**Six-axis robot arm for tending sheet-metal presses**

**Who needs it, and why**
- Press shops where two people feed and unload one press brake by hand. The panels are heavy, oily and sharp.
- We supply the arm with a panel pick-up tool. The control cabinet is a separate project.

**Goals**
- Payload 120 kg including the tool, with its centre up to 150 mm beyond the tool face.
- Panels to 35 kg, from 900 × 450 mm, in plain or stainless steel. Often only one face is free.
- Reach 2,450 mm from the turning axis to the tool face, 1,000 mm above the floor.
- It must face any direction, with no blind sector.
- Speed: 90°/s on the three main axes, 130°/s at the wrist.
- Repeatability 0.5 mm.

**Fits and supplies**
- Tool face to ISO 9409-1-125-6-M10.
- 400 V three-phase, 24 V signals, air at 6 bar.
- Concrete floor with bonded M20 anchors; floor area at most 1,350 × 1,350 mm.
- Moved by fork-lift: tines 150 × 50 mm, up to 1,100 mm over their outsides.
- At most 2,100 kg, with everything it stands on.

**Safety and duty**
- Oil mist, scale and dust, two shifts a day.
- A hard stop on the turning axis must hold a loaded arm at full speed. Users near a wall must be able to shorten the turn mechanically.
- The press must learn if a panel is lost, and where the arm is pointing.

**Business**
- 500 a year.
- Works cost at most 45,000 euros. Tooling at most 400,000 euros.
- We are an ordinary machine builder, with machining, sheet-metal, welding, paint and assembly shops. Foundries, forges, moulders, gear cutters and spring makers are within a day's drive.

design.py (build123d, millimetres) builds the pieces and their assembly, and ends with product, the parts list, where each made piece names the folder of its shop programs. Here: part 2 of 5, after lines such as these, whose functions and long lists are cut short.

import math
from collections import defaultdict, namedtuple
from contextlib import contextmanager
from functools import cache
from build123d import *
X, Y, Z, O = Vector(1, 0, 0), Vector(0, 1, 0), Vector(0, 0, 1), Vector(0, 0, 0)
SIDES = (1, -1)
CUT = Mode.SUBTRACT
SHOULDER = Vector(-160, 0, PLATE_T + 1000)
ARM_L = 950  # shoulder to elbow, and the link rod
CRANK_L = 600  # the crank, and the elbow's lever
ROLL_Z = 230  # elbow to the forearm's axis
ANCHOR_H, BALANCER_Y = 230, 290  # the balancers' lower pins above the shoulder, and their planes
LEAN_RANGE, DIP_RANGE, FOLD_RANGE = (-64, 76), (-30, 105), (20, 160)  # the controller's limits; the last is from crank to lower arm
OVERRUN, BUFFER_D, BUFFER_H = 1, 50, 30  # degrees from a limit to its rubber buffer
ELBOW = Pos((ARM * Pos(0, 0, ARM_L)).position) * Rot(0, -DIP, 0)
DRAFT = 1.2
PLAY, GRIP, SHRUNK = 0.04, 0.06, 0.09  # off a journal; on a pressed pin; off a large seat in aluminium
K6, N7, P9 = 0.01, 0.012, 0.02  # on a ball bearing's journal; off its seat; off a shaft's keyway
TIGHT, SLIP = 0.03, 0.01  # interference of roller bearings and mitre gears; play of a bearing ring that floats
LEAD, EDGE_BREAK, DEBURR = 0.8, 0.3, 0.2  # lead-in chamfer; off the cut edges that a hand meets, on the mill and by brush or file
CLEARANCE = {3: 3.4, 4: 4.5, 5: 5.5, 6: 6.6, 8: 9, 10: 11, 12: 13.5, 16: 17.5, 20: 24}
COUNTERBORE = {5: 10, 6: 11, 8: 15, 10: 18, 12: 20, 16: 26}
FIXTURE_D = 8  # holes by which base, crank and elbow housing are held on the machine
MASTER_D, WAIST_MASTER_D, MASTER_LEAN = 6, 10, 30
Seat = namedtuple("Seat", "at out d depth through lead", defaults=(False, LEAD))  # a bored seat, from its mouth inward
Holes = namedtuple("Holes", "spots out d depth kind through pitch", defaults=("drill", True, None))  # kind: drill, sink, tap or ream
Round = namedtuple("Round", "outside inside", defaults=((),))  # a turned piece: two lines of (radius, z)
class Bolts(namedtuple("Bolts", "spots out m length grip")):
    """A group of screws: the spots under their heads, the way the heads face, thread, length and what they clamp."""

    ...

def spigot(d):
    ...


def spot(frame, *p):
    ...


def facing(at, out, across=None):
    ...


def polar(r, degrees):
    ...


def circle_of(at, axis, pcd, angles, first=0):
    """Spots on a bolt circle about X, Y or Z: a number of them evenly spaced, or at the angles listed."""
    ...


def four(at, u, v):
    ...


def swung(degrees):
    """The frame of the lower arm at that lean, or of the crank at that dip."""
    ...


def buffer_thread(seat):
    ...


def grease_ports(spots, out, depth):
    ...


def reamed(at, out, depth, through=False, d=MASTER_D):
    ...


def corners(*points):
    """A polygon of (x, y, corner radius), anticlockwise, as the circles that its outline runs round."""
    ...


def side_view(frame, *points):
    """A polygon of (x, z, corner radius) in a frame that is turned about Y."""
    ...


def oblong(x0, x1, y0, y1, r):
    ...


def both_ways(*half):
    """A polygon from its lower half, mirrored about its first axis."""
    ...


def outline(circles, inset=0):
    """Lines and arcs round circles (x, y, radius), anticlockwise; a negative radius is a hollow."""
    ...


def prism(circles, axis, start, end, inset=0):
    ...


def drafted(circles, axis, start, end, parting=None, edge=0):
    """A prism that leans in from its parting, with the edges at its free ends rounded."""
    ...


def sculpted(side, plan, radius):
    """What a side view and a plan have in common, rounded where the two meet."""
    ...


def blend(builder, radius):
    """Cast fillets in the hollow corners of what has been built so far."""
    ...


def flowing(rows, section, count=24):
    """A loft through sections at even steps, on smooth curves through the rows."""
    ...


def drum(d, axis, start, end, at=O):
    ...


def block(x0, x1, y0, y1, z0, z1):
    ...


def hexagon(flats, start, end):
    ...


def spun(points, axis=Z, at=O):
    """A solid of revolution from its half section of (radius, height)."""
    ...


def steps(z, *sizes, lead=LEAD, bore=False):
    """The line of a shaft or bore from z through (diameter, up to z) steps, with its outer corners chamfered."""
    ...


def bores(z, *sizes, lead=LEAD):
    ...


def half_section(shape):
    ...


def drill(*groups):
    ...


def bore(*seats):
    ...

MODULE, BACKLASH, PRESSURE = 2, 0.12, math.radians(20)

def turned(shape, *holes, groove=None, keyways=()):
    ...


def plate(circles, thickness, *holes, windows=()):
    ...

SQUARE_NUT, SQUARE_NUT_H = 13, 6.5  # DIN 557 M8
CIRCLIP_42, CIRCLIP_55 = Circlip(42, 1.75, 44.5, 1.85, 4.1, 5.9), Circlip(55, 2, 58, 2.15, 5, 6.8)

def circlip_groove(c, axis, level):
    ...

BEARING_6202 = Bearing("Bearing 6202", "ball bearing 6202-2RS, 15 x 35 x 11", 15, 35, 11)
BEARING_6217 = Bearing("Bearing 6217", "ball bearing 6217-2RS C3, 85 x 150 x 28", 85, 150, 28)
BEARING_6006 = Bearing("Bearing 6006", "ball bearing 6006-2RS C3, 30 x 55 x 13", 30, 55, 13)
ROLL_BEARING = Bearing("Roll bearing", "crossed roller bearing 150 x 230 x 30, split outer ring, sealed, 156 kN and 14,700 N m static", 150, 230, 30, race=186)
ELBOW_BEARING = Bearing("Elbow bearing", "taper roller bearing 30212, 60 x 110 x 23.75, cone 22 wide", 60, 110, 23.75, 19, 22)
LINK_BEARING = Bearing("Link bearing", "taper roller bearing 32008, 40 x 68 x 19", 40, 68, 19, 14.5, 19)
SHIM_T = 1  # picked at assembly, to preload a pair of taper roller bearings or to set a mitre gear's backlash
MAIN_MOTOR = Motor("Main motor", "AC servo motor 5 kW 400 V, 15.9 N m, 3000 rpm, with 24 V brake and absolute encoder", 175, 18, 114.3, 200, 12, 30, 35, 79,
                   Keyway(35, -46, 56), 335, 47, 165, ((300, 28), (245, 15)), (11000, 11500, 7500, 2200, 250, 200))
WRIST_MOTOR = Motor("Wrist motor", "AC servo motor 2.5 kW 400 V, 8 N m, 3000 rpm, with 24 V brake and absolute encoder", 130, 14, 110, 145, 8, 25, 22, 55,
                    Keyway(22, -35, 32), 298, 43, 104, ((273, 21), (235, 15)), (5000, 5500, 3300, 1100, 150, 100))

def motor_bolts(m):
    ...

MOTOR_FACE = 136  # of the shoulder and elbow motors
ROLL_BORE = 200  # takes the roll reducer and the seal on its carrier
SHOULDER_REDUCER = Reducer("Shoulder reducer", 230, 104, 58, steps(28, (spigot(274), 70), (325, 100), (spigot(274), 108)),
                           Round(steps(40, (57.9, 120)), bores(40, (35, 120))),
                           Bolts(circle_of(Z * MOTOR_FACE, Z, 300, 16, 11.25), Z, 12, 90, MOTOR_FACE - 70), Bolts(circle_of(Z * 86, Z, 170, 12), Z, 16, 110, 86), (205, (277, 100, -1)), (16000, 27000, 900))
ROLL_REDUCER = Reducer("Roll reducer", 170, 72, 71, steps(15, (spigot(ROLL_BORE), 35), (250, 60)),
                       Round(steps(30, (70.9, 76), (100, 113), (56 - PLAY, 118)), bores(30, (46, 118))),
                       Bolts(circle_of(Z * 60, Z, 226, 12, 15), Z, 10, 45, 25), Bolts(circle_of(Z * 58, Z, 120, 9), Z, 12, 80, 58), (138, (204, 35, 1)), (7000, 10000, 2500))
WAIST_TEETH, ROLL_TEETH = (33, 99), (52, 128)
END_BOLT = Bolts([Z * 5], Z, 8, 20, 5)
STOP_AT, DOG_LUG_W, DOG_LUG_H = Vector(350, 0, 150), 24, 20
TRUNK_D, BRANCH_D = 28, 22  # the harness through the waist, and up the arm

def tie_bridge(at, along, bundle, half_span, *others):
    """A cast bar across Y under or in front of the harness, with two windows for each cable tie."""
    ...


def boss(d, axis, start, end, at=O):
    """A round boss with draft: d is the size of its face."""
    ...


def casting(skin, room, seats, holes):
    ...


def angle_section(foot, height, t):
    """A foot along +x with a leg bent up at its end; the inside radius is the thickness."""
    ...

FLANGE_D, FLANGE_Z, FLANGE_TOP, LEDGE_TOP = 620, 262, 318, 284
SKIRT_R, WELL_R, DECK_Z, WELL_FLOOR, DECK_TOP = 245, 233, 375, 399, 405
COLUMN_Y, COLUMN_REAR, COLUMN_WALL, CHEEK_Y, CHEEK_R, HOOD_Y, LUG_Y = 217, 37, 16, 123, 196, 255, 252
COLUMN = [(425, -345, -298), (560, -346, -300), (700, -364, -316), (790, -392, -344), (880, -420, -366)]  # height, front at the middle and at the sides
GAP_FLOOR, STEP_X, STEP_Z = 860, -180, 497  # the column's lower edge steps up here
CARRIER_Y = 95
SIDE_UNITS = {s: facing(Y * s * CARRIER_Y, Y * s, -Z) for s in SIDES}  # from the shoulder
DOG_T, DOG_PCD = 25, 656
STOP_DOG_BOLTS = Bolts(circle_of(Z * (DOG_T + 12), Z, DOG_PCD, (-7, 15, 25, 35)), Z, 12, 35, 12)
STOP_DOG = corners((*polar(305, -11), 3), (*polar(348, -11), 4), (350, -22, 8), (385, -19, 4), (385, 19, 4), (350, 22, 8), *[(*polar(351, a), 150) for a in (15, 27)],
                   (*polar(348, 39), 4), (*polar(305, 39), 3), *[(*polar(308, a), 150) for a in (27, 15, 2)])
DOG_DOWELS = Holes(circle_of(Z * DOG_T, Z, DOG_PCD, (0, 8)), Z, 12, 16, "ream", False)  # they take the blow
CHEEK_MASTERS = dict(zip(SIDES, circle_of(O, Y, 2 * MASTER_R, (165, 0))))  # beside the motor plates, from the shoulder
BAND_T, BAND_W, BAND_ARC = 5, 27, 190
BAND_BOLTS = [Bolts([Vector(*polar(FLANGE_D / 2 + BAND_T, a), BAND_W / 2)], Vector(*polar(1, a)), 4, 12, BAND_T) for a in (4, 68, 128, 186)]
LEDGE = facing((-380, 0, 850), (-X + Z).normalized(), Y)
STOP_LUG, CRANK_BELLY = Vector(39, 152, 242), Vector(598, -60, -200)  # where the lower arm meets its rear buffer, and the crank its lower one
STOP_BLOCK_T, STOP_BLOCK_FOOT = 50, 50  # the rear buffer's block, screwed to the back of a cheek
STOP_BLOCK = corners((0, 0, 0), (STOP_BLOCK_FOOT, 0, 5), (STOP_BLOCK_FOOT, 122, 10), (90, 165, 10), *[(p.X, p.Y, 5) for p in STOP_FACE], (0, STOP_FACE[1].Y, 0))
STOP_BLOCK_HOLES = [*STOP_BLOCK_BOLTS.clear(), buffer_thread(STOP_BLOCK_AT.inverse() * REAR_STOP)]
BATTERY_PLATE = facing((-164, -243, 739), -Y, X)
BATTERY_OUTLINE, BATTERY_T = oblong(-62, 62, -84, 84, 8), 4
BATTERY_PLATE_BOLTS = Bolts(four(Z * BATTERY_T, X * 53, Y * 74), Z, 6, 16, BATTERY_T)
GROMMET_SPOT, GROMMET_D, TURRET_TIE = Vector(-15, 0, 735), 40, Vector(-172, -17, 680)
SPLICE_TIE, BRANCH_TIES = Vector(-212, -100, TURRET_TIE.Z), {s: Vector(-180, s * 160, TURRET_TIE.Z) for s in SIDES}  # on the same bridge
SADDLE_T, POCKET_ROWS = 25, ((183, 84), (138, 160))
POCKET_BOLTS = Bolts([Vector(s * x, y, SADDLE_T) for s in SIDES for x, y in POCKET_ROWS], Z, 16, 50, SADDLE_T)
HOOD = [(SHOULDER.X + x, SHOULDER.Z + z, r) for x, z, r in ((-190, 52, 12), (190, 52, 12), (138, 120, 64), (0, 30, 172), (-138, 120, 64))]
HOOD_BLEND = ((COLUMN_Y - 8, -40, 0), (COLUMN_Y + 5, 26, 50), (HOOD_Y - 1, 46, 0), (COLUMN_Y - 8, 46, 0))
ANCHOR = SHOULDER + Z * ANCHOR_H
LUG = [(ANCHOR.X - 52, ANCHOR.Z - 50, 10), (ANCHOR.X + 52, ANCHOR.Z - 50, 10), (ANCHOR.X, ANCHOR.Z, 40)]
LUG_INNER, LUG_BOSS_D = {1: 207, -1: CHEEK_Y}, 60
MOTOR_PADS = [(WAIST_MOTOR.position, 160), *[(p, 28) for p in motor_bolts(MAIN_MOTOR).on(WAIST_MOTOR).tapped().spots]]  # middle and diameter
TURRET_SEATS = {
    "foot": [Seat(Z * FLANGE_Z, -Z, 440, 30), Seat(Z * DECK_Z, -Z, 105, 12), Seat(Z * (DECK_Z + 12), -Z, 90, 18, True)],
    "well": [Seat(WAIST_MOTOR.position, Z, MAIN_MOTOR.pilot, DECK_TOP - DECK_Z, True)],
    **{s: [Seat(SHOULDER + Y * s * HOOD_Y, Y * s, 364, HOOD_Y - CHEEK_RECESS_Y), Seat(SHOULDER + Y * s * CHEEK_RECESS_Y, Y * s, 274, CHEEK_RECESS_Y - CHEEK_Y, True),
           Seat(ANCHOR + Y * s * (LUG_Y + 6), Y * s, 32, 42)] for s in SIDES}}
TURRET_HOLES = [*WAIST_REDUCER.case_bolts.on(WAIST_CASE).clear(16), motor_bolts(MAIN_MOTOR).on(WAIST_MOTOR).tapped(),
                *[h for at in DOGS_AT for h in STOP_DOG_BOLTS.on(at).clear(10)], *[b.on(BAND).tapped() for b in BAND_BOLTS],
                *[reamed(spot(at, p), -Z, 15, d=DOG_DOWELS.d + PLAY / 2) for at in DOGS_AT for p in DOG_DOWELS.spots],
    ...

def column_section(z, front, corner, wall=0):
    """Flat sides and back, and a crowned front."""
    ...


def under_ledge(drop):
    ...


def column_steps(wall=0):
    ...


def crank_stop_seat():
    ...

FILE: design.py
@cache
def turret_skin():
    with BuildPart() as skirt:
        add(spun([(0, FLANGE_Z), (FLANGE_D / 2, FLANGE_Z), (FLANGE_D / 2, FLANGE_TOP - 2), (FLANGE_D / 2 - 2, FLANGE_TOP), (SKIRT_R + 14, FLANGE_TOP),
                  (SKIRT_R + 4, FLANGE_TOP + 4), (SKIRT_R, FLANGE_TOP + 14), (SKIRT_R, 590), (SKIRT_R - 8, 620), (COLUMN_Y - 8, 660), (0, 660)]))
        add(prism(corners((COLUMN_REAR - 1, 632, 0), (260, 456, 0), (260, 700, 0), (COLUMN_REAR - 1, 700, 0)), Y, -300, 300), mode=CUT)
    with BuildPart() as skin:
        add(flowing(COLUMN, column_section, 12))
        add(under_ledge(0), mode=CUT)
        add([drafted(oblong(-285, -228, 433, 495, 10), Y, s * (COLUMN_Y - 14), s * (COLUMN_Y + 9), edge=4) for s in SIDES])  # pads for the user's equipment
        x, y, z = BATTERY_PLATE.position
        add(drafted(oblong(x - 66, x + 66, z - 88, z + 88, 12), Y, 10 - COLUMN_Y, y))
        blend(skin, 4)
        add(column_steps(), mode=CUT)
        add([boss(30, Y * s, COLUMN_Y, COLUMN_Y + 19, Vector(-258, 0, 464)) for s in SIDES])
        add(skirt.part)
        ledge = Face(Wire.make_polygon([(r, 0, z) for r, z in ((300, FLANGE_Z), (346, FLANGE_Z), (346, LEDGE_TOP), (300, LEDGE_TOP))]))
        revolve(ledge.rotate(Axis.Z, 66), Axis.Z, 256)  # through the gap the crush tubes are renewed
        cheeks = prism([*[(SHOULDER.X - s * (CHEEK_R - 12), 850, 12) for s in SIDES], (SHOULDER.X, SHOULDER.Z, CHEEK_R)], Y, 1 - COLUMN_Y, COLUMN_Y - 1)
        add(cheeks.fillet(8, [e for e in cheeks.edges() if abs((e @ 0.5).Y) > COLUMN_Y - 2]))
        for s in SIDES:
            add(drafted(HOOD, Y, s * (COLUMN_Y - 8), s * HOOD_Y))
            add(prism(corners(*[(s * y, SHOULDER.Z + z, r) for y, z, r in HOOD_BLEND][::s]), X, SHOULDER.X - 186, SHOULDER.X + 186))
            add(drafted(LUG, Y, s * LUG_INNER[s], s * LUG_Y, edge=5))
            add(boss(LUG_BOSS_D, Y * s, LUG_Y - 5, LUG_Y + 6, ANCHOR))
        add(crank_stop_seat())
    return skin.part


@cache
def turret_room():
    with BuildPart() as room:
        add(flowing([(445, *COLUMN[0][1:]), *COLUMN[1:-1], (840, -407, -356)], lambda *row: column_section(*row, COLUMN_WALL), 12))
        add([under_ledge(40), *column_steps(COLUMN_WALL)], mode=CUT)
        add(spun([(0, WELL_FLOOR), (WELL_R, WELL_FLOOR), (WELL_R, 590), (WELL_R - 40, 655), (0, 655)]))
        add(block(COLUMN_REAR + 1, 260, -170, 170, 640, 700))
        add([drum(d, Z, -10, 0, p) for p, d in MOTOR_PADS], mode=CUT)
        add([drum(112, Z, DECK_Z, DECK_TOP - 1), crank_stop_seat()], mode=CUT)  # the collar keeps dirt from the pipe's seal
        add(prism(oblong(-CHEEK_Y, CHEEK_Y, GAP_FLOOR, 1330, 10), X, -430, 70))  # between the cheeks
        add(prism(oblong(-225, 70, -CHEEK_Y, CHEEK_Y, 20), Z, 800, 900))  # way for crank and cables
        add(tie_bridge(TURRET_TIE, Z, TRUNK_D, 230, SPLICE_TIE, *BRANCH_TIES.values()), mode=CUT)
        x, y, z = BATTERY_PLATE.position
        add(prism(oblong(x - 45, x + 45, z - 59, z + 78, 6), Y, y - 30, -186))
        add(drum(416, Z, FLANGE_Z - 30, DECK_Z))  # gear chamber
    return room.part


def make_turret():
    return casting(turret_skin(), turret_room(), sum(TURRET_SEATS.values(), []), TURRET_HOLES)


def make_stop_dog():
    with BuildPart() as dog:
        add(prism(STOP_DOG, Z, -DOG_LUG_H, DOG_T))
        add([block(0, FLANGE_D, *sorted((s * DOG_LUG_W / 2, s * FLANGE_D)), -DOG_LUG_H, 0) for s in SIDES], mode=CUT)  # leaves the lug
        drill(STOP_DOG_BOLTS.tapped(DOG_T), DOG_DOWELS)
    return dog.part


def make_stop_block():
    return plate(STOP_BLOCK, STOP_BLOCK_T, *STOP_BLOCK_HOLES)


def make_cam_band():
    with BuildPart() as band:
        revolve(half_section(Round(steps(0, (FLANGE_D + 2 * BAND_T, BAND_W), lead=DEBURR), bores(0, (FLANGE_D, BAND_W), lead=0))), Axis.Z, BAND_ARC)
        drill(*[b.clear()[0] for b in BAND_BOLTS])
    return band.part


def make_buffer():
    return turned(Round(steps(-12, (10, 0), (BUFFER_D, BUFFER_H), lead=1.5)))


@cache
def make_grommet():
    return turned(Round(steps(-COLUMN_WALL - 3, (GROMMET_D + 4, -COLUMN_WALL), (GROMMET_D, 0), (GROMMET_D + 8, 3)), bores(-COLUMN_WALL - 3, (30, 3), lead=2)))


# motor plate, in its reducer's coordinates
MOTOR_PLATE_D, MOTOR_PLATE_Z, MOTOR_PLATE_T = 340, 100, 26
MOTOR_PLATE_SEATS = [Seat(Z * MOTOR_PLATE_Z, -Z, 274, 10), Seat(Z * MOTOR_FACE, Z, MAIN_MOTOR.pilot, MOTOR_PLATE_T, True)]
PLATE_GREASE = grease_ports(circle_of(Z * MOTOR_FACE, Z, 230, (10, 90)), Z, MOTOR_PLATE_T)
MOTOR_PLATE_HOLES = [SHOULDER_REDUCER.case_bolts._replace(grip=MOTOR_FACE - MOTOR_PLATE_Z).clear()[0], motor_bolts(MAIN_MOTOR).on(Pos(Z * MOTOR_FACE)).tapped(), PLATE_GREASE]


def motor_plate_skin():
    return boss(MOTOR_PLATE_D, Z, MOTOR_PLATE_Z, MOTOR_FACE)


@cache
def make_motor_plate():
    return casting(motor_plate_skin(), None, MOTOR_PLATE_SEATS, MOTOR_PLATE_HOLES)


# encoder batteries: four D cells in a case on a plate, with their board behind it
CASE_Y, CELL_D, CELL_L, LID_Z, LID_T = -12, 34.2, 61.5, 12, 4  # IEC LR20
CASE_WINDOW = oblong(-39, 39, CASE_Y - 39, CASE_Y + 39, 3)
CASE_BOLTS = Bolts(four(Vector(0, CASE_Y, LID_Z), X * 36, Y * 44), Z, 4, 12, LID_Z - BATTERY_T)
LID_BOLTS = Bolts([Vector(s * 33, CASE_Y, LID_Z + LID_T) for s in SIDES], Z, 4, 12, LID_T)
BOARD_W, BOARD_H, BOARD_T, BOARD_Y, STANDOFF_L = 72, 26, 1.6, 60, 10
BOARD_BOLTS = Bolts([Vector(s * 31, 0, BOARD_T) for s in SIDES], Z, 3, 6, BOARD_T)
BOARD = facing((0, BOARD_Y, -STANDOFF_L), -Z, X)
STANDOFF_BOLTS = Bolts([Vector(p.X, BOARD_Y, BATTERY_T) for p in BOARD_BOLTS.spots], Z, 3, 8, BATTERY_T)
BATTERY_HOLES = [*BATTERY_PLATE_BOLTS.clear(), *STANDOFF_BOLTS.clear(), CASE_BOLTS.tapped(BATTERY_T)]
CASE_RIM = oblong(-49, 49, CASE_Y - 54, CASE_Y + 54, 12)
CELL_SPOTS = four(Vector(0, CASE_Y, LID_Z - CELL_L), X * 17.5, Y * 17.5)


def make_battery_plate():
    return plate(BATTERY_OUTLINE, BATTERY_T, *BATTERY_HOLES, windows=[CASE_WINDOW])


def make_battery_case():
    with BuildPart() as case:
        add([prism(CASE_RIM, Z, BATTERY_T, LID_Z), prism(CASE_WINDOW, Z, -54, BATTERY_T, 0.5)])
        add([drum(CELL_D + 0.2, Z, 0, CELL_L, p) for p in CELL_SPOTS], mode=CUT)
        drill(*CASE_BOLTS.clear(), LID_BOLTS.tapped())
    return case.part


def make_battery_lid():
    with BuildPart() as lid:
        add(drafted(CASE_RIM, Z, LID_Z, LID_Z + LID_T, edge=3))
        drill(*LID_BOLTS.clear(), Holes([p + Z * LID_T for p in CASE_BOLTS.spots], Z, 8, LID_T))
    return lid.part


def make_battery_board():
    return plate(oblong(-BOARD_W / 2, BOARD_W / 2, -BOARD_H / 2, BOARD_H / 2, 0), BOARD_T, Holes(BOARD_BOLTS.spots, Z, 3.2, BOARD_T))


@cache
def make_standoff():
    with BuildPart() as standoff:
        add(hexagon(5.5, -STANDOFF_L, 0))
        add(drum(3, Z, -STANDOFF_L, 0), mode=CUT)
    return standoff.part


# fork-lift pockets: a tube on two webs and a saddle plate; x along the tube, y up from the shoulder, z outward
POCKET_W, POCKET_H, POCKET_WALL, POCKET_L, POCKET_R = 200, 80, 6, 580, 10
POCKET_Y, POCKET_OUT, POCKET_SHIFT = 143, 80, 100
WEB_T, WEB_X = 25, 100
SADDLE = corners((-201, 64, 6), (-150, 64, 6), (-110, 96, 10), (110, 96, 10), (150, 64, 6), (201, 64, 6), (201, 130, 10), (156, 184, 10), (-156, 184, 10), (-201, 130, 10))
WEB = oblong(SADDLE_T, POCKET_OUT, -28, 28, 0)
POCKET_HOLES = [Holes([Vector(s * POCKET_W / 2, p.Y - POCKET_Y, POCKET_L / 2 + POCKET_SHIFT + p.X) for p in POCKET_BOLTS.spots[1::2]], X * s, COUNTERBORE[16], POCKET_WALL)
                for s in SIDES]  # the upper screws and their key pass through the tube


def box_tube(width, height, wall, r, length, *holes):
    section = oblong(-width / 2, width / 2, -height / 2, height / 2, r)
    with BuildPart() as tube:
        extrude(Face(outline(section), [outline(section, wall)] if wall else []), length, dir=Z)
        drill(*holes)
    return tube.part


@cache
def make_fork_pocket():
    return box_tube(POCKET_W, POCKET_H, POCKET_WALL, POCKET_R, POCKET_L, *POCKET_HOLES)


@cache
def make_pocket_saddle():
    return plate(SADDLE, SADDLE_T, *POCKET_BOLTS.clear())


@cache
def make_pocket_web():
    return plate(WEB, WEB_T)


# ---------------------------------------------------------------- lower arm: from the shoulder along z, -x is its front
ARM_FRONT, ARM_WALL, FOOT_Y, FORK_Y, EAR_Y, EAR_BOSS_D = -165, 13, 118, 128, 215, 154
ARM_SIDE = [(0, 0, -ARM_FRONT), (1112, 420, -1000), (0, ARM_L, 92), (ARM_FRONT + 300, 720, 300)]
ARM_WIDTHS = [(FOOT_Y, -220, 30), (FOOT_Y, 295, 150), (166, 420, 250), (196, 780, 900), (196, 1100, 30)]  # half width, height, blend
ARM_PLAN = corners(*ARM_WIDTHS, *[(-y, z, r) for y, z, r in ARM_WIDTHS[::-1]])
WEDGE_FACE = swung(LEAN_RANGE[1] + OVERRUN).inverse() * Pos(spot(LEDGE, Z * BUFFER_H)) * Rot(0, -45, 0)  # it meets the ledge's buffer square
STOP_WEDGE = side_view(WEDGE_FACE, (-29, 0, 8), (36, 0, 40), (96, -40, 8), (36, 91, 8))
WEDGE_PLAN = both_ways((-250, -24, 3), (-130, -52, 3))
FOLD_FACE = Vector(32, 88, 626)  # one buffer inside the arm takes the crank at one end of the parallelogram's range, the elbow's lever at the other
FOLD_STOP = facing(FOLD_FACE - X * BUFFER_H, X)
HUB_Y = 8  # the crank's hub bears in the arm's foot, so that both reducers share the arm's load
HUB_SEAT = Seat(Y * HUB_Y, -Y, BEARING_6217.outside + PLAY / 2, BEARING_6217.width + 2)
TRUNNIONS = {s: facing(Vector(0, s * EAR_Y, ARM_L), Y * s, X) for s in SIDES}
TRUNNION_BOLTS = Bolts(circle_of(Z * 7, Z, 116, 6), Z, 10, 25, 7)
ARM_SEATS = {s: [Seat(TRUNNIONS[s].position, Y * s, 70, EAR_Y - FORK_Y, True)] + [Seat(Y * FOOT_Y, Y, SHOULDER_REDUCER.carrier_d, FOOT_Y - CARRIER_Y) if s > 0 else HUB_SEAT] for s in SIDES}
CRANK_RELIEF, RELIEF_Y = corners((2, 205, 5), (185, 205, 5), (185, 410, 5), (85, 410, 5), (62, 290, 60)), -52  # the crank folds in here
LEVER_POCKET = corners((135, 245, 5), (135, 850, 5), (-50, 850, 5), (0, 575, 200))  # the elbow's lever folds in here
LEVER_STEP_Z, LEVER_STEP_Y = 430, 106  # below this step the pocket is narrower, and takes the lever's end over the buffer's stroke
ROD_RELIEF = oblong(-40, 36, -185, 235, 30)  # clears the link rod over the buffer's stroke
FORK_Z = 770
HARNESS_HOLE_D, HAND_HOLE = 70, oblong(-50, 40, 470, 630, 44)  # by these the harness is laid and tied
ARM_HOLES = [SHOULDER_REDUCER.carrier_bolts.on(SIDE_UNITS[1]).tapped(), *[TRUNNION_BOLTS.on(TRUNNIONS[s]).tapped() for s in SIDES], buffer_thread(FOLD_STOP),
             reamed(spot(Rot(0, MASTER_LEAN, 0), CHEEK_MASTERS[1] + Y * FOOT_Y), Y, 12)]
ARM_TIES = [Vector(-20, -17, 330), Vector(-95, 0, 600)]  # where the harness is tied


@cache
def arm_skin():
    with BuildPart() as skin:
        add(sculpted(drafted(ARM_SIDE, Y, -210, 210, 0), prism(ARM_PLAN, X, -250, 250), 26))
        add(sculpted(drafted(STOP_WEDGE, Y, -60, 60, 0), prism(WEDGE_PLAN, Z, 80, 320), 5))
        lug = drafted(oblong(-45, STOP_LUG.X + 1, 208, 330, 10), Y, FOOT_Y - 14, 184, edge=6)
        add(lug & prism(corners((100, 200, 0), (215, 200, 0), (100, 345, 0)), X, -60, 60))
        add([boss(EAR_BOSS_D, Y * s, 150, EAR_Y, Z * ARM_L) for s in SIDES])
        blend(skin, 6)
        add([drafted([(x, 398, 7) for x in (-120, 10)], Y, s * 145, s * 163, edge=3) for s in SIDES])  # cross ribs
    return skin.part


@cache
def arm_room():
    with BuildPart() as room:
        add(sculpted(prism(ARM_SIDE, Y, -210, 210, ARM_WALL + 2), prism(ARM_PLAN, X, -250, 250, ARM_WALL), 16))
        add(block(-250, 250, -250, 250, 130, 790), mode=Mode.INTERSECT)
        pocket = prism(LEVER_POCKET, Y, -200, 200) & block(-250, 250, -250, 250, LEVER_STEP_Z, ARM_L)
        walls = prism(LEVER_POCKET, Y, -200, 200, -ARM_WALL) + block(-170, 0, -200, 200, FORK_Z - ARM_WALL, 800) - pocket
        add(walls, mode=CUT)  # the floors of pocket and fork close the box that carries the waist's torque
        fillet(room.edges(Select.LAST), 5)
        add(prism(CRANK_RELIEF, Y, -200, RELIEF_Y + ARM_WALL, -ARM_WALL), mode=CUT)
        add(prism(CRANK_RELIEF, Y, -200, RELIEF_Y))
        add(prism(oblong(-FORK_Y, FORK_Y, FORK_Z, 1065, 45), X, -195, 130))  # the fork
        add([pocket & block(-250, 250, 1 - FORK_Y, FORK_Y - 1, 0, ARM_L), prism(LEVER_POCKET, Y, 1 - FORK_Y, LEVER_STEP_Y)])
        add([prism(ROD_RELIEF, X, 105, 185), prism(HAND_HOLE, X, -40, 80), drum(HARNESS_HOLE_D, Z, 0, 220, ARM_TIES[1])])
        add(prism([(-165, -85, 10), (-165, -185, 10), (185, -185, 10), (185, 225, 10), (-20, 175, 60), (-130, 140, 16), (-156, -65, -10)], Y, -150, 5))  # room for the crank
        dish = spun([(0, 0), (143, 0), (131, 56), (0, 56)], Y)  # the rim thickens toward the foot, which feeds it
        add(dish + block(-90, 90, 0, 56, 0, 150) - boss(190, -Y, -57, -HUB_Y))
        add(drum(130, Y, 0, 56))
        x, y, z = FOLD_STOP.position
        add([block(-170, x - 3, y - 30, 200, z - 7, z + 7), drum(BUFFER_D + 6, X, -28, 0, FOLD_STOP.position)], mode=CUT)
        add(block(-170, 170, 66, 130, STOP_LUG.Z - 7, STOP_LUG.Z + 7), mode=CUT)  # a rib behind the stop lug
        add([tie_bridge(p, Z, BRANCH_D, 220) for p in ARM_TIES], mode=CUT)
    return room.part


def make_lower_arm():
    return casting(arm_skin(), arm_room(), ARM_SEATS[1] + ARM_SEATS[-1], ARM_HOLES)


ELBOW_Y, ELBOW_SEAT, EYE_T, PIVOT_D = 122, 38, 25, 25
CUP_Y = ELBOW_Y - ELBOW_SEAT


def pivot_end(z):
    """The journal for a balancer's eye, whose middle is at z."""
    return [(20, z - EYE_T / 2 - 1), *steps(z - EYE_T / 2 - 1 - LEAD, (PIVOT_D - PLAY, z + EYE_T / 2 + 1))[1:]]


def end_thread(shape):
    return END_BOLT.on(Pos(Z * shape.outside[-1][1])).tapped()


TRUNNION = Round([*steps(CUP_Y - EAR_Y, (ELBOW_BEARING.d - SLIP, CUP_Y + ELBOW_BEARING.width - EAR_Y), (70 - PLAY, SHIM_T), (150, 17)), (34, 17), *pivot_end(BALANCER_Y - EAR_Y)])
TRUNNION_SHIM = oblong(-74.5, 74.5, -74.5, 74.5, 74)
TRUNNION_SHIM_HOLES = [Holes([Z * SHIM_T], Z, 70.5, SHIM_T), Holes([Vector(p.X, p.Y, SHIM_T) for p in TRUNNION_BOLTS.spots], Z, CLEARANCE[10], SHIM_T)]
BALANCER_PIN = Round([*steps(-40, (32 + GRIP, 0), (48, 8)), (20, 8), *pivot_end(BALANCER_Y - LUG_Y - 6)])


@cache
def make_trunnion():
    return turned(TRUNNION, *TRUNNION_BOLTS.clear(10), end_thread(TRUNNION))


@cache
def make_trunnion_shim():
    return plate(TRUNNION_SHIM, SHIM_T, *TRUNNION_SHIM_HOLES)


@cache
def make_balancer_pin():
    return turned(BALANCER_PIN, end_thread(BALANCER_PIN))


# ---------------------------------------------------------------- crank with its counterweight, link rod and their pins
# Each eye of the rod holds two taper roller bearings back to back. A headed pin slides through clevis and cones, and a cap that floats
# in the far cheek is screwed to its end, so that the bearings' thrust stays in the pin. Both cheeks are bored in one pass
CLEVIS_Y, CLEVIS_OUT, CLEVIS_FACE, CLEVIS_BOSS_D, CLEVIS_BORE = 56, 98, 104, 104, 55
LINK_CUP_Y, LINK_PIN_END, SEAL_LAND_D, LINK_EYE_D, LINK_EYE_Y, PIN_HEAD_D, PIN_HEAD_T = 21, 85, 48, 88, 52, 102, 10
LINK_CONE_Y = LINK_CUP_Y + LINK_BEARING.width
CRANK_PARTING, CRANK_INNER = -80, -58
CRANK_SIDE = [(0, 0, 140), (190, -175, 25), (840, -130, 70), (840, 130, 70), (680, 130, 70), (622, 118, 62), (325, 270, -248)]
CRANK_PLAN = corners((-200, -FOOT_Y, 20), (330, -FOOT_Y, 200), (460, -CLEVIS_OUT, 200), (980, -CLEVIS_OUT, 20), (980, CLEVIS_OUT, 20), (520, CLEVIS_OUT, 30), (455, CRANK_INNER, 60), (-200, CRANK_INNER, 20))
LINK_PIN_AT = X * CRANK_L
CAPS = {s: facing(LINK_PIN_AT + Y * s * CLEVIS_FACE, Y * s, X) for s in SIDES}
CAP_BOLTS = Bolts(circle_of(Z * 4, Z, 84, 4, 45), Z, 6, 16, 4)
CLEVIS_SEATS = {s: Seat(CAPS[s].position, Y * s, CLEVIS_BORE, CLEVIS_FACE - CLEVIS_Y, True) for s in SIDES}
CLEVIS_HOLES = [CAP_BOLTS.on(CAPS[-1]).tapped()]
HUB_PIN = Round(steps(-36, (BEARING_6217.d + GRIP, 0), (100, HUB_Y), (BEARING_6217.d + K6, HUB_Y + BEARING_6217.width)), bores(-36, (45, HUB_Y + BEARING_6217.width), lead=0))
HUB_NOSE_D, HUB_PIN_SEAT = 140, Seat(O, Y, BEARING_6217.d, 38)
CRANK_SEATS = {1: [CLEVIS_SEATS[1], HUB_PIN_SEAT], -1: [CLEVIS_SEATS[-1], Seat(-Y * FOOT_Y, -Y, SHOULDER_REDUCER.carrier_d, FOOT_Y - CARRIER_Y)]}
CRANK_FIXTURE = [Holes([Vector(x, -FOOT_Y, z) for x, z in ((185, -160), (135, -10), (70, -125))], -Y, FIXTURE_D, FOOT_Y + CRANK_INNER),
                 *[Holes([Vector(870, s * CLEVIS_OUT, z) for z in (-80, 30, 140)], Y * s, FIXTURE_D, CLEVIS_OUT - CLEVIS_Y) for s in SIDES]]
CRANK_HOLES = [SHOULDER_REDUCER.carrier_bolts.on(SIDE_UNITS[-1]).tapped(), *CLEVIS_HOLES, reamed(CHEEK_MASTERS[-1] - Y * FOOT_Y, -Y, 12)]
LINK_PIN = Round(steps(-LINK_PIN_END - CLEVIS_FACE, (LINK_BEARING.d - SLIP, LINK_CONE_Y - CLEVIS_FACE), (SEAL_LAND_D, CLEVIS_Y - CLEVIS_FACE), (CLEVIS_BORE - PLAY / 2, 0), (PIN_HEAD_D, PIN_HEAD_T)))
BEARING_CAP = Round(steps(LINK_CONE_Y - CLEVIS_FACE, (SEAL_LAND_D, CLEVIS_Y - CLEVIS_FACE), (CLEVIS_BORE - PLAY / 2, 0.5), (PIN_HEAD_D, PIN_HEAD_T)),
                    bores(LINK_CONE_Y - CLEVIS_FACE, (LINK_BEARING.d + SLIP, LINK_PIN_END + SHIM_T - CLEVIS_FACE), (CLEARANCE[16], -6), (COUNTERBORE[16], PIN_HEAD_T), lead=0.5))
PIN_BOLT = Bolts([Z * -6], Z, 16, 40, CLEVIS_FACE - 6 - LINK_PIN_END)
PIN_THREAD = PIN_BOLT.on(CAPS[-1].inverse() * CAPS[1]).tapped()
LINK_SEATS = {s: [Seat(Vector(0, s * LINK_EYE_Y, z), Y * s, LINK_BEARING.outside - TIGHT, LINK_EYE_Y - LINK_CUP_Y) for z in (0, ARM_L)] for s in SIDES}
LINK_GREASE = [grease_ports(circle_of(Z * z, Y, LINK_EYE_D + 10, [-25]), *circle_of(O, Y, 2, [-25]), 20) for z in (0, ARM_L)]


@cache
def crank_skin():
    with BuildPart() as skin:
        add(sculpted(drafted(CRANK_SIDE, Y, -130, 110, CRANK_PARTING), prism(CRANK_PLAN, Z, -300, 300), 12))
        add(spun([(0, -70), (118, -70), (118 - 1, -52), (0, -52)], Y))
        add([boss(CLEVIS_BOSS_D, Y * s, 85, CLEVIS_FACE, LINK_PIN_AT) for s in SIDES])
        blend(skin, 4)
        add(spun([(0, -53), (108, -53), (107, -40), (100, -39), (HUB_NOSE_D / 2, 0), (0, 0)], Y))
        add(drafted(corners((430, -220, 5), (584, -220, 5), (430, 46, 5)), Y, 110, CRANK_INNER), mode=CUT)  # clears the waist motor
    return skin.part


@cache
def crank_room():
    return prism(oblong(-CLEVIS_Y, CLEVIS_Y, -128, 230, 14), X, 400, 940)


def make_crank():
    return casting(crank_skin(), crank_room(), CRANK_SEATS[1] + CRANK_SEATS[-1], CRANK_FIXTURE + CRANK_HOLES)


@cache
def link_skin():
    with BuildPart() as skin:
        add(drafted(oblong(-27, 27, 0, ARM_L, 10), Y, -30, 30, 0, edge=4))
        for s in SIDES:
            add(drafted([(0, 95, 14), (0, ARM_L - 95, 14)], Y, s * 32, s * 10, edge=6), mode=CUT)  # the flutes of the I section
            add([boss(LINK_EYE_D, Y * s, 0, LINK_EYE_Y, Z * z) for z in (0, ARM_L)])
        add([boss(18, port.out, -12, 0, port.spots[0]) for port in LINK_GREASE])
    return skin.part


def link_room():
    """The grease chambers between the cups, wide enough for the cages."""
    return [drum(61, Y, -LINK_EYE_Y, LINK_EYE_Y, Z * z) for z in (0, ARM_L)]


def make_link_rod():
    return casting(link_skin(), link_room(), LINK_SEATS[1] + LINK_SEATS[-1], LINK_GREASE)


@cache
def make_link_pin():
    return turned(LINK_PIN, *CAP_BOLTS.clear(6), PIN_THREAD)


@cache
def make_bearing_cap():
    return turned(BEARING_CAP)


def make_hub_pin():
    return turned(HUB_PIN)


# ---------------------------------------------------------------- balancers: from the upper pin along z to the lower one
CAN_D, CAN_BORE, CAN_THREAD, CAN_TOP, CAN_END = 180, 168, 172, 95, 650
HEAD_T, COVER_T, COVER_RIM, PISTON_T, BUSH_D, EYE_NECK = 10, EYE_T, 4, 22, 32, 55
BALANCER_L = (ELBOW.position - ANCHOR).length
STROKE_OUT = BALANCER_L - (ARM_L - ANCHOR_H)
STROKE = (Vector(*polar(ARM_L, LEAN_RANGE[1])) - X * ANCHOR_H).length - (ARM_L - ANCHOR_H)
PISTON_FACE, PISTON_HUB, GUIDE_D, GUIDE_RIM, SPIGOT_D, SPIGOT_L = 150, 36, 104, 4, 90, 8  # the face with the arm upright; the spigots centre the inner spring
ROD_L, ROD_THREAD = ARM_L - ANCHOR_H - EYE_NECK - PISTON_FACE, 28
SPRING_L = CAN_END - COVER_T - PISTON_FACE - STROKE_OUT
SPRING_FREE, OUTER_SPRING, INNER_SPRING = 560, (160, 16, 10), (116, 12, 14)  # outside, wire, active coils; wound to opposite hands
TUBE_END = CAN_END - COVER_RIM
CAN_TUBE = Round(steps(CAN_TOP + HEAD_T, (CAN_D, TUBE_END), lead=0), bores(CAN_TOP + HEAD_T, (CAN_BORE, TUBE_END - 26), (CAN_THREAD, TUBE_END), lead=0))
CAN_HEAD = Round(steps(CAN_TOP, (CAN_D, CAN_TOP + HEAD_T), (CAN_BORE - 0.4, CAN_TOP + HEAD_T + 4), lead=1.5))
COVER_START = CAN_END - COVER_T - SPIGOT_L
CAN_COVER = Round(steps(COVER_START, (SPIGOT_D, CAN_END - COVER_T), (CAN_THREAD, TUBE_END - 4), (CAN_BORE, TUBE_END), (CAN_D, CAN_END), lead=0),
                  bores(COVER_START, (BUSH_D, COVER_START + EYE_T), (PIVOT_D + 2, CAN_END)))
JACK_THREADS = Holes(circle_of(Z * CAN_TOP, Z, 124, 2, 90), -Z, 12, HEAD_T + 4, "tap")  # two screws in these hold the piston while the can is fitted
COVER_VENTS = Holes(circle_of(Z * CAN_END, Z, 66, 2), Z, 8, COVER_T + SPIGOT_L)  # they take the pin spanner too
PISTON = Round(steps(-PISTON_HUB, (36, -PISTON_T), (CAN_BORE - 0.3, 0)), bores(-PISTON_HUB, (16, -GUIDE_RIM), (GUIDE_D, 0), lead=0))

SPRING_GUIDE = Round(steps(-GUIDE_RIM, (GUIDE_D + SHRUNK, 0), (SPIGOT_D, SPIGOT_L), (82, 252)), bores(-GUIDE_RIM, (70, 252), lead=0))  # it keeps the inner spring straight
PISTON_ROD = Round(steps(-PISTON_HUB, (16, -GUIDE_RIM - 4), (13, -GUIDE_RIM), (PIVOT_D - PLAY, ROD_L), (13, ROD_L + 4), (16, ROD_L + ROD_THREAD), lead=0))
ROD_PINS = (7 - PISTON_HUB, ROD_L + ROD_THREAD - 6)  # spring pins lock both threads; their holes are drilled through after tightening, and here piece by piece
ROD_HOLES = [Holes([Vector(8, 0, z) for z in ROD_PINS], X, 4, 16), Holes([Vector(PIVOT_D / 2, 0, ROD_L - 8)], X, 8, PIVOT_D)]  # the last takes a tommy bar
PISTON_PIN_HOLE = Holes([Vector(18, 0, ROD_PINS[0])], X, 4, 36)
EYE_PIN_HOLE = Holes([Vector(ROD_PINS[1] - ROD_L - EYE_NECK, 0, EYE_T)], Z, 4, EYE_T)
BUSH = Round(steps(0, (BUSH_D + TIGHT, EYE_T), lead=0.5), bores(0, (PIVOT_D + 0.05, EYE_T)))  # bore E7: it closes 0.025 when pressed in
CAN_LUG, ROD_EYE = oblong(-33, CAN_TOP, -33, 33, 0), corners((-EYE_NECK, -20, 4), (-20, -34, 30), (34, -34, 33), (34, 34, 33), (-20, 34, 30), (-EYE_NECK, 20, 4))
EYE_SEAT = Seat(Z * EYE_T, Z, BUSH_D, EYE_T, True)
EYE_THREAD = Holes([Vector(-EYE_NECK, 0, EYE_T / 2)], -X, 16, ROD_THREAD + 3, "tap", False)


@cache
def make_balancer_tube():
    return turned(CAN_TUBE)


@cache
def make_balancer_head():
    return turned(CAN_HEAD, JACK_THREADS)


@cache
def make_balancer_cover():
    return turned(CAN_COVER, COVER_VENTS)


@cache
def make_piston():
    return turned(PISTON, PISTON_PIN_HOLE)


@cache
def make_spring_guide():
    return turned(SPRING_GUIDE)


@cache
def make_piston_rod():
    return turned(PISTON_ROD, *ROD_HOLES)


@cache
def make_bush():
    return turned(BUSH)


@cache
def make_balancer_lug():
    with BuildPart() as lug:
        extrude(Face(outline(CAN_LUG)), EYE_T, dir=Z)
        bore(EYE_SEAT)
    return lug.part


@cache
def make_rod_eye():
    with BuildPart() as eye:
        extrude(Face(outline(ROD_EYE)), EYE_T, dir=Z)
        bore(EYE_SEAT)
        drill(EYE_THREAD, EYE_PIN_HOLE)
    return eye.part


@cache
def make_spring(outside, wire, coils):
    return turned(Round(steps(0, (outside, SPRING_L), lead=0), bores(0, (outside - 2 * wire, SPRING_L), lead=0)))


def make_outer_spring():
    return make_spring(*OUTER_SPRING)


def make_inner_spring():
    return make_spring(*INNER_SPRING)


# ---------------------------------------------------------------- elbow housing: from the elbow, its lever along +x
BARREL_AT = Z * ROLL_Z
BARREL_FRONT, BARREL_REAR, BARREL_D, GEAR_CASE_D, PAD_Z, SIDE_PAD_Y = -110, 60, 280, 300, 385, 145
LEVER_SIDE = [(0, 0, 84), (255, -350, -300), (470, 220, 300), (CRANK_L, 0, 68), (503, 163, -120), (265, -92, 200), (-88, 88, 20)]  # its hollow top clears the motors' plugs
LEVER_PLAN = both_ways((-200, -ELBOW_Y + 4, 20), (280, -ELBOW_Y + 4, 200), (480, -CLEVIS_OUT, 200), (750, -CLEVIS_OUT, 20))
LEVER_WALL, ELBOW_BOSS_D = 13, 136
LEVER_BRIDGE = corners((551, 20, 3), (576, 53, 40), (628, 53, 2), (628, 120, 4), (551, 120, 4))  # ties the two cheeks together over the rod's eye
LEVER_STOP = Rot(0, 90 - FOLD_RANGE[1] - OVERRUN, 0) * Pos(FOLD_FACE - Z * ARM_L)
VALVE_PAD = oblong(-100, 30, -55, 55, 12)
LEVER_RIBS = [(((-40, 94), (195, 94)), 122), (((230, 80), (241, -25)), 121), (((326, 60), (345, -25)), 116)]  # on each side: the ends, and the crest's distance from the middle
# One crossed roller bearing takes the forearm's 3,100 N m. A clamp nips its outer ring in the barrel, and the reducer's carrier its inner ring on the neck
ROLL_FACE, CLAMP_BORE, CLAMP_T, CLAMP_PCD = -25, 232, 16, 258
NIP = 0.2  # the gap under the clamp's flange and before the neck's face: more than the lengths scatter together, so that clamp and carrier always bear on the rings
ROLL_BEARING_X = ROLL_FACE - ROLL_BEARING.width
ROLL_UNIT, CLAMP_AT = facing(X * ROLL_FACE, X, Y), facing(X * BARREL_FRONT, -X, Y)  # from the forearm's axis
BEARING_CLAMP = Round(steps(BARREL_FRONT - ROLL_BEARING_X, (spigot(CLAMP_BORE), NIP), (BARREL_D, CLAMP_T), lead=1.5), bores(BARREL_FRONT - ROLL_BEARING_X, (210, CLAMP_T)))
CLAMP_BOLTS = Bolts(circle_of(Z * CLAMP_T / 2, Z, CLAMP_PCD, 18, 10), Z, 8, 25, CLAMP_T / 2)
ROLL_MASTER = -Y * CLAMP_PCD / 2
CLAMP_HOLES = [*CLAMP_BOLTS.clear(CLAMP_T / 2), Holes([Vector(ROLL_MASTER.Y, 0, CLAMP_T)], Z, MASTER_D + 2, CLAMP_T)]
ROLL_GREASE = grease_ports(circle_of(BARREL_AT + X * (ROLL_FACE + ROLL_BEARING_X) / 2, X, BARREL_D - 8, [40]), *circle_of(O, X, 2, [40]), 21)
GEAR_CASE_BOLTS = Bolts(circle_of(X * 134, X, 282, (30, 70, 110, 150, 218, 322)), X, 8, 90, 74)
GEAR_CASE_DOWELS = circle_of(X * BARREL_REAR, X, 282, (10, 170))
DOWEL_SLIP_D, DOWEL_POSITION = 8.03, 0.04  # the gear case's dowels are tight in one piece and slide in the other; matched jigs hold the holes to this zone
VALVE_BRACKET = Pos(35, 0, PAD_Z) * Rot(0, 0, 180)
VALVE_T, VALVE_W, VALVE_FOOT, VALVE_H = 6, 130, 385, 115
VALVE_BRACKET_BOLTS = Bolts(four(Vector(70, 0, VALVE_T), X * 50, Y * 44), Z, 8, 20, VALVE_T)
VALVE_BOLTS = Bolts([Vector(x, 0, VALVE_T + 10) for x in (9, 183)], Z, 6, 16, 10)
CLIP_BOLT, CLIP_AT, CONDUIT_D = Bolts([Z * 2], Z, 6, 12, 2), Vector(30, 0, 20.5), 34  # DIN 3016 clip
VALVE_CLIP = facing((345, 55, VALVE_T), Z, polar(1, 152))
ELBOW_SEATS = {
    "front": [Seat(BARREL_AT + X * BARREL_FRONT, -X, CLAMP_BORE, ROLL_BEARING_X - BARREL_FRONT), Seat(BARREL_AT + X * ROLL_BEARING_X, -X, ROLL_BEARING.outside + PLAY, ROLL_BEARING.width),
              Seat(BARREL_AT + X * ROLL_FACE, -X, ROLL_BORE, 35, True)],
    "rear": [Seat(BARREL_AT + X * BARREL_REAR, X, 252, 50), Seat(BARREL_AT + X * 10, X, ROLL_BORE, 20, True)],
    **{s: [Seat(Y * s * ELBOW_Y, Y * s, ELBOW_BEARING.outside - SHRUNK, ELBOW_SEAT), CLEVIS_SEATS[s]] for s in SIDES}}
ELBOW_HOLES = [ROLL_REDUCER.case_bolts.on(Pos(BARREL_AT) * ROLL_UNIT).tapped(), GEAR_CASE_BOLTS.on(Pos(BARREL_AT)).tapped(), *CLEVIS_HOLES,
               Holes([p + BARREL_AT for p in GEAR_CASE_DOWELS], X, 8, 12, "ream", False), VALVE_BRACKET_BOLTS.on(VALVE_BRACKET).tapped(),
               CLAMP_BOLTS.on(Pos(BARREL_AT) * CLAMP_AT).tapped(), ROLL_GREASE, reamed(BARREL_AT + ROLL_MASTER + X * BARREL_FRONT, -X, 12),
               Holes([spot(VALVE_BRACKET, X * VALVE_BOLTS.spots[0].X)], Z, CLEARANCE[6], 3, through=False)]  # the last clears the tip of a screw of the valve unit
ELBOW_FIXTURE = [Holes([Vector(x, s * ELBOW_Y, z) for x, z in ((-45, 62), (80, -55), (120, 60), (500, -50), (500, 20))], Y * s, FIXTURE_D, 50) for s in SIDES]
ELBOW_TIE = Vector(150, 0, -36)


def lever_stop():
    return prism(side_view(LEVER_STOP, (0, -28, 5), (44, -40, 5), (44, 40, 5), (0, 28, 5)), Y, FOLD_FACE.Y - 12, FOLD_FACE.Y + 21)


@cache
def elbow_skin():
    r, big = BARREL_D / 2, GEAR_CASE_D / 2
    with BuildPart() as skin:
        add(sculpted(drafted(LEVER_SIDE, Y, -130, 130, 0), prism(LEVER_PLAN, Z, -200, 200), 8))
        for s in SIDES:
            add([boss(ELBOW_BOSS_D, Y * s, 100, ELBOW_Y), boss(CLEVIS_BOSS_D, Y * s, 85, CLEVIS_FACE, LINK_PIN_AT)])
        blend(skin, 3)
        add(drafted(corners((-106, 60, 12), (56, 60, 12), (56, 190, 12), (-106, 190, 12)), Y, -114, 114, 0, edge=9))
        add(spun([(0, BARREL_FRONT), (r - 3, BARREL_FRONT), (r + 1, -104), (r + 1, -80), (r - 4, -70), (r - 4, 4), (r + 3, 14), (big - 2, 22), (big - 2, BARREL_REAR), (0, BARREL_REAR)], X, BARREL_AT))
        add(prism(VALVE_PAD, Z, ROLL_Z, PAD_Z))
        add(drafted(oblong(-66, 0, ROLL_Z - 40, ROLL_Z + 40, 8), Y, -SIDE_PAD_Y, SIDE_PAD_Y, 0, edge=3))
        add(lever_stop())
        add([drafted([(x, z, 6) for x, z in ends], Y, s * 106, s * crest, edge=2.5) for ends, crest in LEVER_RIBS for s in SIDES])
    return skin.part


@cache
def elbow_room():
    with BuildPart() as room:
        add(prism(LEVER_PLAN, Z, -110, 135, LEVER_WALL))
        add(block(BARREL_REAR - 4, 700, -200, 200, -110, 135), mode=Mode.INTERSECT)
        add(drum(GEAR_CASE_D - 4, X, 0, BARREL_REAR, BARREL_AT), mode=CUT)
        for s in SIDES:
            add([drum(CLEVIS_BOSS_D, Y * s, CLEVIS_Y, 130, LINK_PIN_AT), drum(ELBOW_BOSS_D, Y * s, 74, 130)], mode=CUT)
        add([prism(LEVER_BRIDGE, Y, -130, 130), lever_stop()], mode=CUT)
        add(tie_bridge(ELBOW_TIE, X, BRANCH_D, 130), mode=CUT)
        add(prism(oblong(-57, 57, -110, 45, 14), X, -150, 0))  # front window
        add(prism(oblong(-74, 74, -110, 72, 14), X, -66, 70))
        add([drum(96, Y * s, CUP_Y - 3, 140) for s in SIDES])  # closed behind the bearings, for their grease
        add(prism(oblong(-98, 98, 67, 170, 10), X, -78, 42) - drum(BARREL_D - 12, X, -100, 50, BARREL_AT))
    return room.part


def make_elbow_housing():
    return casting(elbow_skin(), elbow_room(), sum(ELBOW_SEATS.values(), []), ELBOW_FIXTURE + ELBOW_HOLES)


def make_bearing_clamp():
    return turned(BEARING_CLAMP, *CLAMP_HOLES)


VALVE_BRACKET_HOLES = [VALVE_BOLTS.tapped(VALVE_T), CLIP_BOLT.on(VALVE_CLIP).tapped(VALVE_T)]


def make_valve_bracket():
    with BuildPart() as bracket:
        add(prism(angle_section(VALVE_FOOT, VALVE_H, VALVE_T), Y, -VALVE_W / 2, VALVE_W / 2))
        near, ends, far = bracket.edges().group_by(Axis.Y)
        chamfer([*near, *far, *ends.group_by(Axis.X)[0], *ends.group_by(Axis.Z)[-1]], DEBURR)
        drill(*VALVE_BRACKET_BOLTS.clear(), *VALVE_BRACKET_HOLES)
    return bracket.part


VALVE_OUTLET, VALVE_INLET, VALVE_SOCKET = Vector(225, 18, 75), Vector(40, -42, 45), Vector(75, -42, 85)
SENSOR_SOCKETS = [Vector(187, -14, z) for z in (70, 98)]


def make_valve_unit():
    with BuildPart() as valve:
        add(prism(oblong(0, 192, -30, 30, 4), Z, VALVE_T, VALVE_T + VALVE_BOLTS.grip))
        add(drafted(oblong(17, 175, -34, 34, 6), Z, VALVE_T + 8, 122, edge=4))
        add([drum(24, X, 170, VALVE_OUTLET.X, Vector(0, VALVE_OUTLET.Y, VALVE_OUTLET.Z)), drum(18, X, 170, 270, Vector(0, -14, 34)), drum(30, X, 262, 290, Vector(0, -14, 34))])  # ejector and silencer
        add([drum(18, Y, 0, 12, p) for p in (VALVE_INLET, VALVE_SOCKET)] + [drum(18, X, -17, 0, p) for p in SENSOR_SOCKETS])
        add([block(x, x + 2, -40, 40, 100, 125) for x in (55, 95, 135)], mode=CUT)
        drill(*VALVE_BOLTS.clear())
    return valve.part


@cache
def make_conduit_clip():
    with BuildPart() as clip:
        add([block(-7.5, CLIP_AT.X, -7.5, 7.5, 0, CLIP_BOLT.grip), drum(CONDUIT_D + 6, Y, -9, 9, CLIP_AT)])
        add(drum(CONDUIT_D, Y, -12, 12, CLIP_AT), mode=CUT)
        drill(*CLIP_BOLT.clear())
    return clip.part


# ---------------------------------------------------------------- gear case behind the barrel, from the forearm's axis
BELT_PITCH, PULLEY_TEETH, PULLEY_W, BELT_W, BELT_BACK = 5, 44, 24, 20, 1.7  # a belt pulls 420 N at peak torque, of 560 allowed
PULLEY_R = BELT_PITCH * PULLEY_TEETH / math.tau - 0.57
MOTOR_CENTRES, BEND_CENTRES, TWIST_CENTRES = 100, 399, 319
CASE_BACK, ROLL_MOTOR_X, BELT_CASE_X, WRIST_PLATE_T, TUBE_BOSS_X = 135, 145, 235, 12, 158
STEADY_DEPTH, MOTOR_SLIDE = 20, 4  # of the bend tube's rear bearing; each way in slots, to fit and tension the motors' belts
ROLL_MOTOR = facing((ROLL_MOTOR_X, 0, -MODULE * sum(ROLL_TEETH) / 2), X, -Z)
BELT_MOTORS = {s: facing((BELT_CASE_X + WRIST_PLATE_T, *polar(MOTOR_CENTRES, 270 + s * 62)), X, -Z) for s in SIDES}
BELT_X = {1: BELT_CASE_X - 51, -1: BELT_CASE_X - 25}  # front faces of the bend and twist pulleys
BELT_CASE_TOP, BELT_CASE_RIBS = 62, (-15, -65)
BELT_CASE = corners((-158, -114, 16), (158, -114, 16), (158, 34, 20), (112, BELT_CASE_TOP, 20), (-112, BELT_CASE_TOP, 20), (-158, 34, 20))
BELT_ROOM = corners((-144, -99, 10), (144, -99, 10), (144, 14, 14), (100, 45, 14), (-100, 45, 14), (-144, 14, 14))
BELT_WINDOW, BELT_WINDOW_X = oblong(-70, 70, 30, 90, 6), 172  # a hand guides the belts onto the motors' pulleys here, and gauges them
BELT_LID_AT, BELT_LID, BELT_LID_T = Pos(CASE_BACK, 0, BELT_CASE_TOP) * Rot(0, DRAFT, 0), oblong(22, BELT_CASE_X - CASE_BACK - 0.3, -88, 88, 4), 3
BELT_LID_BOLTS = Bolts(four(Vector(60, 0, BELT_LID_T), X * 28, Y * 80), Z, 5, 12, BELT_LID_T)
PINION_LOBE, ROLL_MOTOR_PAD = oblong(-70, 70, -250, -100, 16), oblong(-65, 65, -245, -118, 10)
WRIST_PLATE = facing(X * BELT_CASE_X, X, Y)
WRIST_PLATE_BOLTS = Bolts([Vector(s * y, z, 5.5) for s in SIDES for y, z in ((96, 53), (146, 28), (9, -105))], Z, 6, 20, 5.5)
WRIST_PLATE_DOWELS = [Vector(s * 121, 43) for s in SIDES]
# a pipe from the forearm's neck to a slow seal in the gear case keeps the roll gear's grease from the fast shafts and their bearings
PIPE_SEAL = (40, 52, 7)
STEADY_SEAT = Seat(X * TUBE_BOSS_X, X, BEARING_6006.outside - N7, STEADY_DEPTH)
STEADY_CLIP_X = TUBE_BOSS_X - STEADY_DEPTH + BEARING_6006.width
PIPE_SEAL_SEAT = Seat(X * (TUBE_BOSS_X - STEADY_DEPTH), X, PIPE_SEAL[1], 11)
GEAR_CASE_SEATS = [Seat(ROLL_MOTOR.position, X, WRIST_MOTOR.pilot, 25, True), STEADY_SEAT, PIPE_SEAL_SEAT, Seat(PIPE_SEAL_SEAT.at - X * PIPE_SEAL_SEAT.depth, X, 46, 7, True, 0)]
CASE_GREASE = [grease_ports([Vector(100, *polar(GEAR_CASE_D / 2 - 0.7, a))], Vector(0, *polar(1, a)), 18) for a in (160, 20)]
GEAR_CASE_HOLES = [motor_bolts(WRIST_MOTOR).on(ROLL_MOTOR).tapped(), WRIST_PLATE_BOLTS.on(WRIST_PLATE).tapped(), Holes(GEAR_CASE_DOWELS, -X, DOWEL_SLIP_D, 12, "ream", False), *CASE_GREASE,
                   Holes([spot(WRIST_PLATE, p) for p in WRIST_PLATE_DOWELS], X, 8, 12, "ream", False), BELT_LID_BOLTS.on(BELT_LID_AT).tapped()]
MOTOR_SPOTS = [WRIST_PLATE.inverse() * BELT_MOTORS[s] for s in SIDES]
NUT_SPOTS = [Vector(p.X, p.Y) for at in MOTOR_SPOTS for p in motor_bolts(WRIST_MOTOR).on(at).spots]
NUT_POCKET = (SQUARE_NUT + 2 * MOTOR_SLIDE + 5, SQUARE_NUT + 0.4, 3, 7.5)  # length, width, corner, depth
WRIST_PLATE_SLOTS = [[(p.X + s * MOTOR_SLIDE, p.Y, d / 2) for s in SIDES]
                     for d, spots in ((WRIST_MOTOR.pilot + 0.3, [at.position for at in MOTOR_SPOTS]), (CLEARANCE[8], NUT_SPOTS)) for p in spots]
TAIL_SEAT = Seat(O, -Z, BEARING_6202.outside, WRIST_PLATE_T, True)  # the twist shaft's tail bearing floats in it
WRIST_PLATE_OUTLINE = [(x, y, r - 1) for x, y, r in BELT_CASE]
WRIST_PLATE_HOLES = [*WRIST_PLATE_BOLTS.clear(6.5), Holes(WRIST_PLATE_DOWELS, -Z, DOWEL_SLIP_D, WRIST_PLATE_T, "ream")]


@cache
def gear_case_skin():
    with BuildPart() as skin:
        add(spun([(0, BARREL_REAR), (GEAR_CASE_D / 2 - 1.5, BARREL_REAR), (GEAR_CASE_D / 2, CASE_BACK), (0, CASE_BACK)], X))
        add(drafted(PINION_LOBE, X, CASE_BACK, BARREL_REAR + 2, edge=5))
        add(drafted(BELT_CASE, X, CASE_BACK - 12, BELT_CASE_X, CASE_BACK))
        blend(skin, 3)
        add([drafted(BELT_ROOM, X, BELT_CASE_X + 5, CASE_BACK), drafted(BELT_WINDOW, X, BELT_CASE_X + 5, BELT_WINDOW_X)], mode=CUT)
        add([drafted(ROLL_MOTOR_PAD, X, CASE_BACK, ROLL_MOTOR_X), boss(74, X, CASE_BACK, TUBE_BOSS_X), drafted(oblong(-22, 22, 20, 52, 4), X, CASE_BACK, TUBE_BOSS_X - 4)])
        add([drafted([(s * 155, z + k, 9) for k in (-4, 4)], X, CASE_BACK - 10, BELT_CASE_X - 12, CASE_BACK, 4) for s in SIDES for z in BELT_CASE_RIBS])
    return skin.part


@cache
def gear_case_room():
    with BuildPart() as room:
        add([drum(265, X, BARREL_REAR - 30, 120), drum(118, X, 71, 120, Z * ROLL_MOTOR.position.Z)])
    return room.part


def make_gear_case():
    return casting(gear_case_skin(), [gear_case_room(), circlip_groove(CIRCLIP_55, X, STEADY_CLIP_X)], GEAR_CASE_SEATS, [*GEAR_CASE_BOLTS.clear(1), *GEAR_CASE_HOLES])
